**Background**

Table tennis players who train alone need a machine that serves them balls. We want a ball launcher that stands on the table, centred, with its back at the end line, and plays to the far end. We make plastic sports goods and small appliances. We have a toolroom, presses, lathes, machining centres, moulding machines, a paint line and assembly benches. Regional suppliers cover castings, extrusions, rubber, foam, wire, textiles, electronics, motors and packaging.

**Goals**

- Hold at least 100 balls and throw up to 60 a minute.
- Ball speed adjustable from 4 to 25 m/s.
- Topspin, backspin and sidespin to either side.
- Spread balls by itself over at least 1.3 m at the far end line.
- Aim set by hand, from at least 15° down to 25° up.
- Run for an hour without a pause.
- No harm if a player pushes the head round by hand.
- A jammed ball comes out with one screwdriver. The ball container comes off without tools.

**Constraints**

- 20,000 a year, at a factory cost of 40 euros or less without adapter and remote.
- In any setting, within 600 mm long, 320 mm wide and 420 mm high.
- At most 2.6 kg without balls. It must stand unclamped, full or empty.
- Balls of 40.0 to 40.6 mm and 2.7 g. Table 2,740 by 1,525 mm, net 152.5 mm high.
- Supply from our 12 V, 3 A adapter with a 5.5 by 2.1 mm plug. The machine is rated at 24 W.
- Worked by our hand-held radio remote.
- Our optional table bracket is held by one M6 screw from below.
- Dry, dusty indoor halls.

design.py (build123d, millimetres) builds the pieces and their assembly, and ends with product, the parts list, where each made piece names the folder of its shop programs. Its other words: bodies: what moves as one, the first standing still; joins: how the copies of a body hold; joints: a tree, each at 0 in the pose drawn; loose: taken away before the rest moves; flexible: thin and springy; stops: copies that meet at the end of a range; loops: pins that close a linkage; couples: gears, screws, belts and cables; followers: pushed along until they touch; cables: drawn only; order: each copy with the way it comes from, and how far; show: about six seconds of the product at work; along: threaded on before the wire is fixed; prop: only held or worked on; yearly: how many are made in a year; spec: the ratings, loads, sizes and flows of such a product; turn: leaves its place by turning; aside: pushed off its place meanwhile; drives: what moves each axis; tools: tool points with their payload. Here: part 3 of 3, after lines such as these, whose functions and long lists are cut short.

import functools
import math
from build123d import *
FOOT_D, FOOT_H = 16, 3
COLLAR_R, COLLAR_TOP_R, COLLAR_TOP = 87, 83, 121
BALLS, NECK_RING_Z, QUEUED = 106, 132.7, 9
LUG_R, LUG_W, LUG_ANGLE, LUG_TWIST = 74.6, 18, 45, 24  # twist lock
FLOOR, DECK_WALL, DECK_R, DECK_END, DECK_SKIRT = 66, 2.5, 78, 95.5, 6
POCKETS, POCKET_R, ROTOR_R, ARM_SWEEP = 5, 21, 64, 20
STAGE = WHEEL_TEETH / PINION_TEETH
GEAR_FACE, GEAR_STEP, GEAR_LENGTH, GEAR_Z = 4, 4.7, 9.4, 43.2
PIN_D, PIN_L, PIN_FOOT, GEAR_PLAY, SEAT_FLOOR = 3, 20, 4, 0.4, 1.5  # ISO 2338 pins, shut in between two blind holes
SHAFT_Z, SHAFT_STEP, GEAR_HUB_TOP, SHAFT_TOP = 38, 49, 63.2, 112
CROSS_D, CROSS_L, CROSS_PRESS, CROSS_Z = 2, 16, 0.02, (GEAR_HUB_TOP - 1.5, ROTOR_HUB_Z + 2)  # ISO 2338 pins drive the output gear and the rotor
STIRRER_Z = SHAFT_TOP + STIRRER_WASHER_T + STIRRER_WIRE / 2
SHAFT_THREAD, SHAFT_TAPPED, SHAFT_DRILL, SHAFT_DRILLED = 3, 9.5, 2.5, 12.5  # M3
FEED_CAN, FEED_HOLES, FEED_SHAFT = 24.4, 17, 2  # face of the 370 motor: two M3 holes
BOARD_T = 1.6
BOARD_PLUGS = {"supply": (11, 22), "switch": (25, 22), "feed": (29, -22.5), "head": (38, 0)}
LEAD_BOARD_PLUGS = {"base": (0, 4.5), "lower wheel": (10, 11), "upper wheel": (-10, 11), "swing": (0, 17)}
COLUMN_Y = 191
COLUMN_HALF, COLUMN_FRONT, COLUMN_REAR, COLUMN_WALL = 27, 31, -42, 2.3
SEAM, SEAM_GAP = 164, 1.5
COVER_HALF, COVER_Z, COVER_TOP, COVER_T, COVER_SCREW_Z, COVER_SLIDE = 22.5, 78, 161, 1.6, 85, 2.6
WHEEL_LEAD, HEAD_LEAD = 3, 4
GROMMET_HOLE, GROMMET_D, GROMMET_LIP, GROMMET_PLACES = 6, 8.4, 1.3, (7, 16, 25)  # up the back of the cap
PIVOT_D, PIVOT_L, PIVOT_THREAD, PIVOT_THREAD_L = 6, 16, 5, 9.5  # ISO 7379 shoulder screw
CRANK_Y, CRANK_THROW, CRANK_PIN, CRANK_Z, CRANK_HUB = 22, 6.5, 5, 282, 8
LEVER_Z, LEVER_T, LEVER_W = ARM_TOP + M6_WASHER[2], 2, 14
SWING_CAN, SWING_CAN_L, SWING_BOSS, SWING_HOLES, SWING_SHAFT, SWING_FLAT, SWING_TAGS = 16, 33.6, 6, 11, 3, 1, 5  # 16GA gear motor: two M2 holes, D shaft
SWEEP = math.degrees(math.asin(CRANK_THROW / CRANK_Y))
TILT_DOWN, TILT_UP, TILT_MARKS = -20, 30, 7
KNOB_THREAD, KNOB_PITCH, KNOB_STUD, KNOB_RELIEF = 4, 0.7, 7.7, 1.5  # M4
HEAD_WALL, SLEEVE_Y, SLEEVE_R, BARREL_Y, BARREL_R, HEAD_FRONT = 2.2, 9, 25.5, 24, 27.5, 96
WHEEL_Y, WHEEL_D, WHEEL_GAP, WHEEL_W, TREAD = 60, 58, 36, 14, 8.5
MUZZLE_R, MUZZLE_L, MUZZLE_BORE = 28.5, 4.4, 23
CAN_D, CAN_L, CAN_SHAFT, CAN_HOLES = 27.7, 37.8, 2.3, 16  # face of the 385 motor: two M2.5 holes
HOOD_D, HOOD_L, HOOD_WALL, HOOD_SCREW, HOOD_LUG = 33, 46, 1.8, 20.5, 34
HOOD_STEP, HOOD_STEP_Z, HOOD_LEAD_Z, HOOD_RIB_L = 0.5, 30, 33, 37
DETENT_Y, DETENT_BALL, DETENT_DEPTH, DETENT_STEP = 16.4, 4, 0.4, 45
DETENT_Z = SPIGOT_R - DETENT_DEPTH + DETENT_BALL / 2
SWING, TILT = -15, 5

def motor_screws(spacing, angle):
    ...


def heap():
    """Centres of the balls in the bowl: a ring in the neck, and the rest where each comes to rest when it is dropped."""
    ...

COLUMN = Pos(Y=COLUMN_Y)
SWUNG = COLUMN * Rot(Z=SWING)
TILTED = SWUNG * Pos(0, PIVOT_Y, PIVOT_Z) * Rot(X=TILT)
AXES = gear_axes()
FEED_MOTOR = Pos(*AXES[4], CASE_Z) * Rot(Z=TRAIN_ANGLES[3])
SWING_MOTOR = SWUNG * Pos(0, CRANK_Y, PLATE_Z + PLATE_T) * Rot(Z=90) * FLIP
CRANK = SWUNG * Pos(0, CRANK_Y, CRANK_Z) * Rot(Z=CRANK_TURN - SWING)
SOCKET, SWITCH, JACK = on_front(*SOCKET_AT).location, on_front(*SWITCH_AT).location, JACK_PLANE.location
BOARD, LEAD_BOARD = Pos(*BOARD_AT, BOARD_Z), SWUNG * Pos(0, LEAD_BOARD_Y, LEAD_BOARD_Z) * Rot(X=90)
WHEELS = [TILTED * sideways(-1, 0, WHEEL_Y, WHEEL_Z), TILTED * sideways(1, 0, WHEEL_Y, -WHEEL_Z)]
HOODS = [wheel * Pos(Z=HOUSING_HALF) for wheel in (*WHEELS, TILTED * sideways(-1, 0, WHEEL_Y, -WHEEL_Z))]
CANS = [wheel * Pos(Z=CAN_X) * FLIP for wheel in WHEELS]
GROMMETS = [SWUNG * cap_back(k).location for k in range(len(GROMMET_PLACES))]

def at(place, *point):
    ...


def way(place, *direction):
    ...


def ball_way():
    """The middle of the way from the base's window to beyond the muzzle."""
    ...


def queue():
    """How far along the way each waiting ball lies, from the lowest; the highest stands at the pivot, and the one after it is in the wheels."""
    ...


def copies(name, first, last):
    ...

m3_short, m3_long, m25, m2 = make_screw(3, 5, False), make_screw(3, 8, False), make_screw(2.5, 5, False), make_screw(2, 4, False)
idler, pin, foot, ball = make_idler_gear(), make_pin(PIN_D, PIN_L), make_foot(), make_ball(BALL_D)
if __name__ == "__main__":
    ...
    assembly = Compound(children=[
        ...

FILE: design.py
        *[place * Pos(x, y, HEAD_WALL) * m25 for place in CANS for x, y in motor_screws(CAN_HOLES, 0)],  # Wheel motor screw
        *[place * m3_long for place in (Pos(Z=2 * STIRRER_Z - SHAFT_TOP), COLUMN * Pos(0, COLUMN_FRONT + COVER_T, COVER_SCREW_Z) * Rot(X=-90))],  # Machine screw
        *[Pos(*centre) * ball for centre in heap()],  # Ball
        *[Pos(ball_way() @ mark) * ball for mark in queue()],  # Ball
    ])


BLACK, SMOKE = "#101114 plastic", "#232226 plastic"
FEED_MOTOR_NAME = "brushed DC motor RF-370, 12 V 2 W, 6000 rpm, knurled shaft, with suppression capacitor"
SWING_MOTOR_NAME = "spur gear motor 16GA-030, 16 x 33.6 mm, 12 V 0.6 W, 360:1, 20 rpm, 3 mm D shaft"
WHEEL_MOTOR_NAME = "brushed DC motor RS-385, 12 V 9 W, 12000 rpm, knurled shaft, with suppression capacitor"
PLUNGER_NAME = "ball plunger GN 614, 5 x 6 mm, 4 mm ball, 1 mm stroke, 3.3 to 6.5 N"
UP, DOWN, LEFT, RIGHT = [0, 0, 1], [0, 0, -1], way(SWUNG, -1, 0, 0), way(SWUNG, 1, 0, 0)
BARREL = way(TILTED, 0, 1, 0)


def made(name, material, finish, **more):
    return {name: {"folder": name.lower().replace(" ", "_"), "material": material, "finish": finish, **more}}


def tapped(d, pitch, spacing):
    return [{"male": False, "d": d, "pitch": pitch, "from": [x, y, 0], "to": [x, y, -4.5]} for x, y in motor_screws(spacing, 0)]


def hinge(name, on, moves, point, axis, **more):
    return {"name": name, "type": "hinge", "on": on, "moves": moves, "at": point, "axis": axis, **more}


def put(what, source=None, travel=30):
    return {"put": [what] if isinstance(what, str) else what, **({"from": source, "travel": travel} if source else {})}


def lead(d, *stations):
    """A black lead through stations: body, place, point, direction."""
    return {"d": d, "finish": "black rubber", "through": [[body, at(place, *point), way(place, *direction)] for body, place, point, direction in stations]}


def board_plug(name):
    return "base", BOARD, (*BOARD_PLUGS[name], BOARD_T), DOWN


def lead_board_plug(name):
    return "turret", LEAD_BOARD, (*LEAD_BOARD_PLUGS[name], BOARD_T), DOWN


def from_motor(k):
    """From a wheel motor's tag out through the slot in its cover."""
    return tuple(("head", HOODS[k], (0, y, HOOD_LEAD_Z), (0, -1, 0)) for y in (-9, -HOOD_D / 2 - 4))


def cap_way(hole, plug, *rise):
    """In through a grommet at the back of the cap and the tie behind it, to the lead board."""
    return *(("turret", GROMMETS[hole], (0, 0, z), DOWN) for z in (GROMMET_LIP, -6.5)), *rise, lead_board_plug(plug)


def head_half_steps(k, half):
    """A half of the head with its motor and wheel."""
    out, inward = way(WHEELS[k - 1], 0, 0, 1), way(WHEELS[k - 1], 0, 0, -1)
    return [put(half), put([f"Wheel motor-{k}", f"Wheel motor shaft-{k}"], out), put(copies("Wheel motor screw", 2 * k - 1, 2 * k), inward),
            {"group": f"wheel {k}", "steps": [put(f"Wheel bush-{k}"), put(f"Wheel hub-{k}", out, 20), put(f"Tread-{k}", out, 20)]}, put(f"@wheel {k}", inward)]


def fed(ball, mark):
    """A ball that is put into the way."""
    steps = math.ceil((1 - mark) * ball_way().length / 10)
    spots = [ball_way() @ (mark + (1 - mark) * k / steps) for k in range(steps + 1)]
    return {"put": [ball], "path": [list(b - a) for a, b in zip(spots, spots[1:])]}


def throw(count):
    turns = {"feed": 360 / POCKETS * count, "swing crank": 90 * count, "upper wheel": 1080 * count, "lower wheel": 720 * count}
    return [{"move": {**turns, "shot": SHOT}, "seconds": 1, "steady": True}, {"move": {"shot": 0}, "seconds": 0.05}]


HERE, SHOT, WAITING = Location(), 200, copies("Ball", BALLS + 1, BALLS + QUEUED)
product = {
    "name": "Table tennis ball launcher",
    "yearly": 20000,
    "pieces": {
        **made("Base shell", "ABS", BLACK), **made("Bottom cover", "ABS", BLACK), **made("Feed deck", "ABS", BLACK), **made("Gear case", "ABS", BLACK),
        **made("Bowl", "ABS", "clear #5f4b50"), **made("Shield", "PC", "clear"), **made("Rotor", "PC", "clear"), **made("Stirrer", "stainless spring steel 301", "stainless steel", flexible=True),
        **made("Rotor shaft", "stainless steel 303", "stainless steel", threads=[{"male": False, "d": SHAFT_THREAD, "pitch": 0.5, "from": [0, 0, SHAFT_TOP], "to": [0, 0, SHAFT_TOP - SHAFT_TAPPED]}]),
        **made("Output gear", "PA6", "#e9e2c8 plastic"), **made("Nylon gear", "PA6", "#e9e2c8 plastic"), **made("Motor pinion", "PA6", "#e9e2c8 plastic"), **made("Acetal gear", "acetal (POM)", "white plastic"),
        **made("Control board", "FR4", "green plastic"), **made("Lead board", "FR4", "green plastic"),
        **made("Lower column right", "ABS", SMOKE), **made("Lower column left", "ABS", SMOKE), **made("Front cover", "ABS", SMOKE),
        **made("Upper column right", "ABS", SMOKE), **made("Upper column left", "ABS", SMOKE),
        **made("Journal", "acetal (POM)", BLACK), **made("Crank", "acetal (POM)", "white plastic"),
        **made("Swing arm", "mild steel S235", "zinc steel"), **made("Swing lever", "galvanised steel DX51D", "zinc steel"), **made("Motor plate", "galvanised steel DX51D", "zinc steel"),
        **made("Ball spring", "stainless spring steel 301", "stainless steel", flexible=True),
        **made("Carrier", "PC", "#a9abad plastic"), **made("Pointer", "stainless steel 304", "stainless steel"),
        **made("Tilt knob", "brass C360", "brass", threads=[{"male": True, "d": KNOB_THREAD, "pitch": KNOB_PITCH, "from": [0, 0, -KNOB_RELIEF], "to": [0, 0, -KNOB_STUD]}]),
        **made("Head right", "ABS", BLACK), **made("Head left", "ABS", BLACK), **made("Muzzle ring", "ABS", BLACK), **made("Motor cover", "ABS", BLACK), **made("Roll grip", "ABS", BLACK),
        **made("Wheel bush", "brass C360", "brass"), **made("Wheel hub", "ABS", BLACK), **made("Tread", "foam", "#e8701a plastic"),
        "Feed motor": {"bought": FEED_MOTOR_NAME, "finish": "zinc steel", "material": "steel", "grams": 49, "threads": tapped(3, 0.5, FEED_HOLES)},
        "Feed motor shaft": {"bought": FEED_MOTOR_NAME, "finish": "steel", "material": "steel", "grams": 0.5},
        "Swing motor": {"bought": SWING_MOTOR_NAME, "finish": "zinc steel", "material": "steel", "grams": 24, "threads": tapped(2, 0.4, SWING_HOLES)},
        "Swing motor shaft": {"bought": SWING_MOTOR_NAME, "finish": "steel", "material": "steel", "grams": 1},
        "Wheel motor": {"bought": WHEEL_MOTOR_NAME, "finish": "zinc steel", "material": "steel", "grams": 74, "threads": tapped(2.5, 0.45, CAN_HOLES)},
        "Wheel motor shaft": {"bought": WHEEL_MOTOR_NAME, "finish": "steel", "material": "steel", "grams": 1},
        "Upper bush": {"bought": "sintered bronze bush 6 x 10 x 8", "finish": "bronze", "material": "sintered bronze", "grams": 2.7},
        "Lower bush": {"bought": "sintered bronze bush 4 x 8 x 6", "finish": "bronze", "material": "sintered bronze", "grams": 1.5},
        "Shaft clip": {"bought": "DIN6799 3.2", "flexible": True}, "Gear pin": {"bought": f"ISO2338 {PIN_D}x{PIN_L}"}, "Foot": {"bought": f"FOOT {FOOT_D}x{FOOT_H}"}, "Cross pin": {"bought": f"ISO2338 {CROSS_D}x{CROSS_L}"},
        **{name: {"bought": PLUNGER_NAME, "finish": "stainless steel", "material": "steel", "grams": 0.3} for name in ("Detent plunger", "Detent ball")},
        "Stirrer washer": {"bought": "large washer 3.2 x 9 x 0.8", "finish": "stainless steel", "material": "steel", "grams": 0.35},
        "Pivot bolt": {"bought": "shoulder screw 6 x 16, M5, hex socket", "finish": "blackened steel", "material": "steel", "grams": 7.5, "threads": [{"male": True, "d": PIVOT_THREAD, "pitch": 0.8, "from": [0, 0, 0], "to": [0, 0, -PIVOT_THREAD_L]}]},
        "Pivot sleeve": {"bought": "steel sleeve 6 x 8 x 10", "finish": "steel", "material": "steel", "grams": 1.7},
        "Pivot bush": {"bought": "flanged plastic plain bush 8 x 10 x 5.5", "finish": "dark grey plastic", "material": "acetal (POM)", "grams": 0.4},
        "Pivot nut": {"bought": "ISO7040 M5"}, "Friction washer": {"bought": "NYLON M6"}, "Wave washer": {"bought": "DIN137 M6"}, "Thrust washer": {"bought": "ISO7089 M6"},
        "Supply socket": {"bought": "JACK 5.5x2.1"}, "Supply socket nut": {"bought": "ISO4035 M8x1"}, "Power switch": {"bought": "SWITCH rocker"},
        "Supply plug": {"bought": "DC plug 5.5 x 2.1, 12 V 3 A, moulded on the adapter's lead", "finish": "black rubber", "material": "PVC", "grams": 4},
        "Lead socket": {"bought": "keyed panel socket M12, 4 poles, 3 A", "finish": BLACK, "material": "PA6", "grams": 4, "threads": [{"male": True, "d": 12, "pitch": 1, "from": [0, 0, 0], "to": [0, 0, -10]}]},
        "Lead socket nut": {"bought": "ISO4035 M12x1"},
        "Lead plug": {"bought": "keyed plug, 4 poles, 3 A, moulded on its lead", "finish": "black rubber", "material": "PVC", "grams": 5},
        "Grommet": {"bought": "rubber grommet, 4 mm bore, for a 6 mm hole", "finish": "black rubber", "material": "rubber", "grams": 0.2},
        **{name: {"bought": "cable tie 2.5 mm", "finish": BLACK, "material": "PA6", "grams": 0.05} for name in ("Lead tie", "Head lead tie")},
        "Tie screw": {"bought": "ISO7045 M6x12"}, "Tie nut": {"bought": "ISO4032 M6"},
        "Tie sleeve": {"bought": "steel spacer sleeve 6.2 x 8 x 6", "finish": "zinc steel", "material": "steel", "grams": 0.9},
        "Column insert": {"bought": "INSERT M3x6"}, "Knob insert": {"bought": "INSERT M4x4"},
        "Thumb screw": {"bought": "knurled thumb screw M3x8 with nylon head", "finish": "#e4ded0 plastic", "material": "steel", "grams": 1.5, "threads": [{"male": True, "d": 3, "pitch": 0.5, "from": [0, 0, 0], "to": [0, 0, -8]}]},
        "Base screw": {"bought": "TAPPING 2.9x9.5"}, "Shell screw": {"bought": "TAPPING 2.2x9.5"}, "Pivot screw": {"bought": "TAPPING 2.9x6.5"}, "Spring screw": {"bought": "TAPPING 2.2x6.5"},
        # The screws of the motors and the rotor have a locking patch on their threads
        "Gear motor screw": {"bought": "ISO7045 M3x5"}, "Swing motor screw": {"bought": "ISO7045 M2x4"}, "Wheel motor screw": {"bought": "ISO7045 M2.5x5"}, "Machine screw": {"bought": "ISO7045 M3x8"},
        "Cover nut": {"bought": "ISO4032 M3"}, "Washer": {"bought": "ISO7089 M3"},
        "Ball": {"bought": "table tennis ball 40 mm", "finish": "#ff9a26 plastic", "material": "ABS", "grams": 2.7, "prop": True},
    },
    "bodies": {
        "base": ["Base shell-1"],
        "rotor": ["Rotor-1", "Stirrer-1", "Rotor shaft-1", "Output gear-1", "Shaft clip-1", *copies("Cross pin", 1, 2), *copies("Stirrer washer", 1, 2), "Machine screw-1", *copies("Ball", 1, BALLS)],
        "third idler": ["Acetal gear-1"], "second idler": ["Nylon gear-1"], "first idler": ["Acetal gear-2"], "pinion": ["Motor pinion-1", "Feed motor shaft-1"],
        "turret": ["Upper column right-1", "Upper column left-1", "Motor plate-1", "Swing motor-1", "Lead board-1", "Ball spring-1", "Spring screw-1", *copies("Shell screw", 9, 13), *copies("Swing motor screw", 1, 2),
                   "Pivot bush-1", *copies("Base screw", 20, 21), *copies("Grommet", 1, 3), "Head lead tie-1", *copies("Lead tie", 3, 4), *WAITING[4:-1]],
        "crank": ["Crank-1", "Swing motor shaft-1"],
        "carrier": ["Carrier-1", "Knob insert-1", "Pointer-1", "Tilt knob-1", "Pivot screw-1", "Pivot screw-2", "Washer-1"],
        "head": ["Head right-1", "Head left-1", "Muzzle ring-1", "Detent plunger-1", "Roll grip-1", *copies("Wheel motor", 1, 2), *copies("Motor cover", 1, 2), *copies("Shell screw", 14, 23), *copies("Wheel motor screw", 1, 4), *copies("Lead tie", 1, 2)],
        "detent": ["Detent ball-1"], "shot": WAITING[-1:],
        "upper wheel": ["Wheel bush-1", "Wheel hub-1", "Tread-1", "Wheel motor shaft-1"], "lower wheel": ["Wheel bush-2", "Wheel hub-2", "Tread-2", "Wheel motor shaft-2"],
    },

    "joins": [
        ["Upper bush-1", "Feed deck-1", "press"], ["Lower bush-1", "Gear case-1", "press"], *[[pin, "Feed deck-1", "press"] for pin in copies("Gear pin", 1, 3)],
        ["Output gear-1", "Rotor shaft-1", "press"], ["Motor pinion-1", "Feed motor shaft-1", "press"], ["Crank-1", "Swing motor shaft-1", "press"],
        *[[pin, "Rotor shaft-1", "press"] for pin in copies("Cross pin", 1, 2)], ["Pivot bush-1", "Motor plate-1", "press"],
        # The knurled inserts are melted in with a hot tip
        ["Column insert-1", "Lower column right-1", "press"], ["Column insert-2", "Lower column left-1", "press"], ["Knob insert-1", "Carrier-1", "press"],
        *[[foot, "Bottom cover-1", "glue"] for foot in copies("Foot", 1, 4)], ["Foot-5", "Lower column right-1", "glue"], ["Foot-6", "Lower column left-1", "glue"],
        # The bowl is twisted under the collar, where its lugs hold it down and its two bumps click in
        ["Bowl-1", "Base shell-1", "snap"], ["Power switch-1", "Base shell-1", "snap"],
        # The plugs are held by their sockets' contact springs, and pull out by hand
        ["Supply plug-1", "Supply socket-1", "press"], ["Lead plug-1", "Lead socket-1", "press"],
        *[join for k in (1, 2) for join in ([f"Wheel bush-{k}", f"Wheel motor shaft-{k}", "press"], [f"Wheel hub-{k}", f"Wheel bush-{k}", "overmould"], [f"Tread-{k}", f"Wheel hub-{k}", "overmould"])],
    ],
    "joints": [
        hinge("feed", "base", "rotor", [0, 0, FLOOR], UP),
        *[hinge(name, "base", name, [*AXES[k], GEAR_Z], UP) for k, name in enumerate(("third idler", "second idler", "first idler", "pinion"), 1)],
        hinge("swing", "base", "turret", [0, COLUMN_Y, SEAM], UP, range=[-SWEEP - SWING, SWEEP - SWING]),
        hinge("swing crank", "turret", "crank", at(CRANK, 0, 0, 0), UP),
        # The knob squeezes the left ear between the pointer and the carrier's cheek
        hinge("tilt", "turret", "carrier", at(TILTED, 0, 0, 0), RIGHT, range=[TILT_DOWN - TILT, TILT_UP - TILT], holds_by=["Pointer-1", "Upper column left-1"]),
        hinge("roll", "carrier", "head", at(TILTED, 0, BARREL_Y, 0), BARREL, range=[-90, 90], holds_by=["Detent ball-1", "Carrier-1"]),
        {"name": "detent", "type": "slide", "on": "head", "moves": "detent", "at": at(TILTED, 0, DETENT_Y, DETENT_Z), "axis": way(TILTED, 0, 0, 1), "range": [0, DETENT_DEPTH + 0.1]},
        {"name": "shot", "type": "slide", "on": "head", "moves": "shot", "at": at(TILTED, 0, WHEEL_Y, 0), "axis": BARREL, "range": [0, SHOT], "loose": True},
        hinge("upper wheel", "head", "upper wheel", at(WHEELS[0], 0, 0, 0), RIGHT),
        hinge("lower wheel", "head", "lower wheel", at(WHEELS[1], 0, 0, 0), LEFT),
    ],
    "stops": [
        *[{"joint": "tilt", "at": end - TILT, "between": ["Carrier-1", "Upper column left-1"]} for end in (TILT_DOWN, TILT_UP)],
        {"joint": "roll", "at": -90, "between": ["Head right-1", "Carrier-1"]}, {"joint": "roll", "at": 90, "between": ["Head left-1", "Carrier-1"]},
    ],
    "loops": [{"between": ["base", "crank"], "type": "slot", "at": at(CRANK, CRANK_THROW, 0, LEVER_Z + LEVER_T / 2 - CRANK_Z), "axis": UP, "along": [0, 1, 0]}],
    "couples": [
        {"follows": follows, "drive": drive, "ratio": -STAGE, "between": pair} for follows, drive, pair in (
            ("third idler", "feed", ["Acetal gear-1", "Output gear-1"]), ("second idler", "third idler", ["Nylon gear-1", "Acetal gear-1"]),
            ("first idler", "second idler", ["Acetal gear-2", "Nylon gear-1"]), ("pinion", "first idler", ["Motor pinion-1", "Acetal gear-2"]))
    ],
    "followers": [{"joint": "detent", "between": ["Detent ball-1", "Carrier-1"], "toward": -1}],
    # Feed: 3 mN m x 256 x 0.65, and 0.8 N m at the 0.3 A limit; five pockets at 14 rpm give 70 balls a minute.
    "drives": [
        {"joint": "feed", "by": ["Feed motor-1", "Feed motor shaft-1"], "rated": 0.5, "peak": 0.8, "speed": 120, "brake": False},
        {"joint": "swing crank", "by": ["Swing motor-1", "Swing motor shaft-1"], "rated": 0.1, "peak": 0.3, "speed": 120, "brake": False},
        *[{"joint": name, "by": [f"Wheel motor-{k}", f"Wheel motor shaft-{k}"], "rated": 0.006, "peak": 0.016, "speed": 68400, "brake": False} for k, name in ((1, "upper wheel"), (2, "lower wheel"))],
    ],
    "tools": [{"on": "Muzzle ring-1", "at": at(TILTED, 0, HEAD_FRONT + MUZZLE_L, 0), "payload_kg": 0.0027}],
    # 12 V, 3 A: adapter lead, supply socket, J1 of the control board, power switch on J2 (it stops every drive), resettable fuse F1. The robot draws under 2 A in play, and 2.3 A while the wheels run up.
    # 3.3 V, 30 mA: regulator U1, for the controller U2 and the radio A1.
    # Feed motor, 0.3 A: bridge U3, held to that by shunt R1, which backs the rotor off a jam and tries again; J3, a two-core lead in the base.
    # Wheel motors, 0.75 A each, held to 1.8 A together by shunt R11: Q2 and Q3. Swing motor, 0.1 A: Q4.
    # The board's plugs all differ: J1 is a JST XH of 2 poles, J2 a VH, J3 a PH, and J4 an XH of 4 poles.
    # The head's three motors go by J4, the lead socket and a four-core lead with a common plus to the lead board in the cap, and by a two-core lead to each motor.
    # Each lead is finished on the bench: grommet and ties go on before its plug, and a motor's lead is soldered to it before it is fitted.
    "cables": [
        lead(3.6, ("base", JACK, (0, 0, 21), (0, 0, 1)), ("base", HERE, (-1, -165, 5), (-0.05, -1, -0.25)), ("base", HERE, (-6, -215, 1.9), (-0.1, -1, 0))),
        lead(3, ("base", JACK, (0, 0, -13), (0, 0, -1)), ("base", HERE, (-8, -20, 22), (0, 1, 0.1)), ("base", HERE, (-5, 60, 42), (0.1, 1, 0.1)), board_plug("supply")),
        lead(3, ("base", SWITCH, (0, 0, -17), (0, 0, -1)), ("base", HERE, (33, 80, 42), (-1, 0, 0.2)), board_plug("switch")),
        lead(4, ("base", SOCKET, (0, 0, -13), (0, 0, -1)), ("base", HERE, (40, 70, 50), (-0.7, -0.7, -0.4)), board_plug("head")),
        lead(2.4, ("base", FEED_MOTOR, (0, 9, -32.4), (0, 1, 0)), ("base", HERE, (14, 13, 20), (-0.3, 0.1, 1)), ("base", HERE, (13, 26, 34), (0, 1, 0)), board_plug("feed")),
        lead(HEAD_LEAD, ("base", SOCKET, (0, 0, 23), (0, 0, 1)), ("base", HERE, (60, 172, 88), (0, 0.1, 1)), ("base", HERE, (42, 146, 165), (-0.2, -0.3, 1)), ("turret", SWUNG, (43, -40, 255), (0, -0.1, 1)),
             ("turret", SWUNG, (16, -51.5, 296), (-1, 0, 0.15)), *cap_way(0, "base", ("turret", SWUNG, (0, -15, 294), (0, 1, 1.4)))),
        lead(WHEEL_LEAD, *from_motor(1), ("head", TILTED, (48, 48, -105), (-0.3, -0.7, -1)), ("turret", SWUNG, (40, 50, 132), (0, -1, 0.1)), ("turret", SWUNG, (48, -26, 235), (0.05, -0.4, 1)),
             ("turret", SWUNG, (43, -40, 285), (-0.4, -0.2, 1)), ("turret", SWUNG, (14, -46, 304), (-1, 0, 0.1)), *cap_way(1, "lower wheel")),
        lead(WHEEL_LEAD, *from_motor(0), ("turret", SWUNG, (-48, 108, 215), (0.1, -0.6, -1)), ("turret", SWUNG, (-41, 35, 183), (0, -1, 0)), ("turret", SWUNG, (-62, -34, 250), (0, -0.3, 1)),
             ("turret", SWUNG, (-15, -42, 312), (1, 0, 0.1)), *cap_way(2, "upper wheel")),
        lead(2.4, ("turret", SWING_MOTOR, (0, SWING_TAGS, -SWING_CAN_L - 1), (0, 1, 0)), ("turret", SWUNG, (-14, 15, 326), (0, -1, -0.3)), ("turret", SWUNG, (-14, 7.5, 321), (0, -1, -0.6)),
             ("turret", SWUNG, (-7, -7, 316), (1, -0.2, -0.1)), lead_board_plug("swing")),
    ],
    "order": [
        put("Base shell-1"),
        put("Supply socket-1", way(JACK, 0, 0, 1)), put("Supply socket nut-1", way(JACK, 0, 0, -1), 15),
        put(["Lead socket-1", "Power switch-1"], way(SOCKET, 0, 0, 1)), put("Lead socket nut-1", way(SOCKET, 0, 0, -1), 15),
        {"group": "feed", "steps": [
            put("Feed deck-1"), put(["Upper bush-1", *copies("Gear pin", 1, 3)], DOWN, 40),
            {"group": "output", "steps": [put("Rotor shaft-1"), put("Cross pin-1", [0, 1, 0], 15), put("Output gear-1", DOWN)]}, put("@output", DOWN, 90),
            put("Acetal gear-1", DOWN), put("Nylon gear-1", DOWN), put("Acetal gear-2", DOWN),
            {"group": "case", "steps": [put("Gear case-1"), put("Lower bush-1", UP), put(["Feed motor-1", "Feed motor shaft-1"], DOWN), put(copies("Gear motor screw", 1, 2), UP), put("Motor pinion-1", UP)]},
            put("@case", DOWN, 40), put(copies("Base screw", 11, 13), DOWN), put("Shaft clip-1", [-1, 0, 0], 12),
            put("Cross pin-2", [0, 1, 0], 15), put("Rotor-1", UP, 50), put("Shield-1", UP), put(copies("Shell screw", 1, 2), UP),
            put("Stirrer washer-1", UP), put("Stirrer-1", UP), put("Stirrer washer-2", UP), put("Machine screw-1", UP)]},
        put("@feed", DOWN, 200), put(copies("Base screw", 1, 4), DOWN, 70),
        {"group": "bottom", "steps": [put("Bottom cover-1"), put("Control board-1", UP, 60), put(copies("Base screw", 14, 17), UP)]},
        put("@bottom", DOWN, 70), put(copies("Base screw", 5, 10), DOWN, 70),
        {"group": "column", "steps": [
            put("Upper column right-1"), put("Ball spring-1", LEFT, 40), put("Spring screw-1", LEFT, 40), put("Lead board-1", LEFT, 70),
            put(copies("Grommet", 1, 3), LEFT), put(["Head lead tie-1", *copies("Lead tie", 3, 4)], LEFT),
            {"group": "swing drive", "steps": [
                put("Motor plate-1"), put("Pivot bush-1", UP), put(["Swing motor-1", "Swing motor shaft-1"], UP), put(copies("Swing motor screw", 1, 2), DOWN), put("Crank-1", DOWN), put("Pivot bolt-1", UP),
                *[put(f"{name}-1", DOWN) for name in ("Pivot sleeve", "Thrust washer", "Wave washer", "Swing lever", "Friction washer", "Swing arm", "Pivot nut")]]},
            put("@swing drive", LEFT, 70), put(copies("Base screw", 20, 21), LEFT, 60), put("Journal-1", LEFT, 60),
            {"group": "head", "steps": [
                *head_half_steps(2, "Head right-1"),
                put(["Detent plunger-1", "Detent ball-1"], LEFT), {"group": "carrier", "steps": [put("Carrier-1"), put("Knob insert-1", LEFT)]},
                {**put("@carrier", LEFT, 60), "aside": {"Detent ball-1": way(TILTED, 0, 0, DETENT_DEPTH + 0.1)}}, put("Muzzle ring-1", LEFT, 60),
                {"group": "left half", "steps": head_half_steps(1, "Head left-1")}, put("@left half", LEFT, 50),
                put(copies("Shell screw", 14, 17), LEFT), put("Lead tie-1", LEFT), put("Lead tie-2", RIGHT),
                put(["Motor cover-1", "Roll grip-1"], LEFT, 50), put("Motor cover-2", RIGHT, 50), put(copies("Shell screw", 18, 19) + copies("Shell screw", 22, 23), LEFT, 60), put(copies("Shell screw", 20, 21), RIGHT, 60)]},
            put("@head", LEFT, 100), put("Washer-1", RIGHT, 15), put("Pivot screw-2", RIGHT, 20), put("Upper column left-1", LEFT, 60), put(copies("Shell screw", 9, 13), LEFT, 45),
            put("Pointer-1", LEFT, 15), put("Pivot screw-1", LEFT, 20), put("Tilt knob-1", LEFT, 20),
            {"group": "lower right", "steps": [put("Lower column right-1"), put("Column insert-1", UP), put(["Cover nut-1", "Tie nut-1"], [-1, 0, 0])]}, put("@lower right", [1, 0, 0], 60), put(copies("Base screw", 18, 19), [-1, 0, 0]),
            {"group": "lower left", "steps": [put("Lower column left-1"), put("Column insert-2", UP)]}, put("@lower left", [-1, 0, 0], 60),
            put(copies("Shell screw", 3, 8), [-1, 0, 0], 40), {"put": ["Front cover-1"], "path": [[0, 0, -COVER_SLIDE], [0, 30, 0]]}, put("Machine screw-2", [0, 1, 0], 20)]},
        put("@column", [0, 1, 0], 40), put(copies("Thumb screw", 1, 2), UP, 20), put("Tie sleeve-1", DOWN, 20), put("Tie screw-1", DOWN, 20), put(copies("Foot", 1, 6), DOWN, 10),
        put("Lead plug-1", way(SOCKET, 0, 0, 1), 20), put("Supply plug-1", way(JACK, 0, 0, 1), 20),
        {"put": ["Bowl-1"], "turn": {"at": [0, 0, COLLAR_TOP], "axis": UP, "angle": -LUG_TWIST}, "from": UP, "travel": 20},
        *[put(ball, UP, 200) for ball in copies("Ball", 1, BALLS)], *[fed(*pair) for pair in zip(WAITING, queue())],
    ],
    "show": [{"move": {"tilt": 12}, "seconds": 0.6}, *throw(1), *throw(2), {"move": {"roll": 90}, "seconds": 0.7}, *throw(3), {"move": {"tilt": -14, "roll": -45}, "seconds": 0.9}, *throw(4)],
    "spec": {"grams": 2350, "volts": 12, "watts": 24},
}
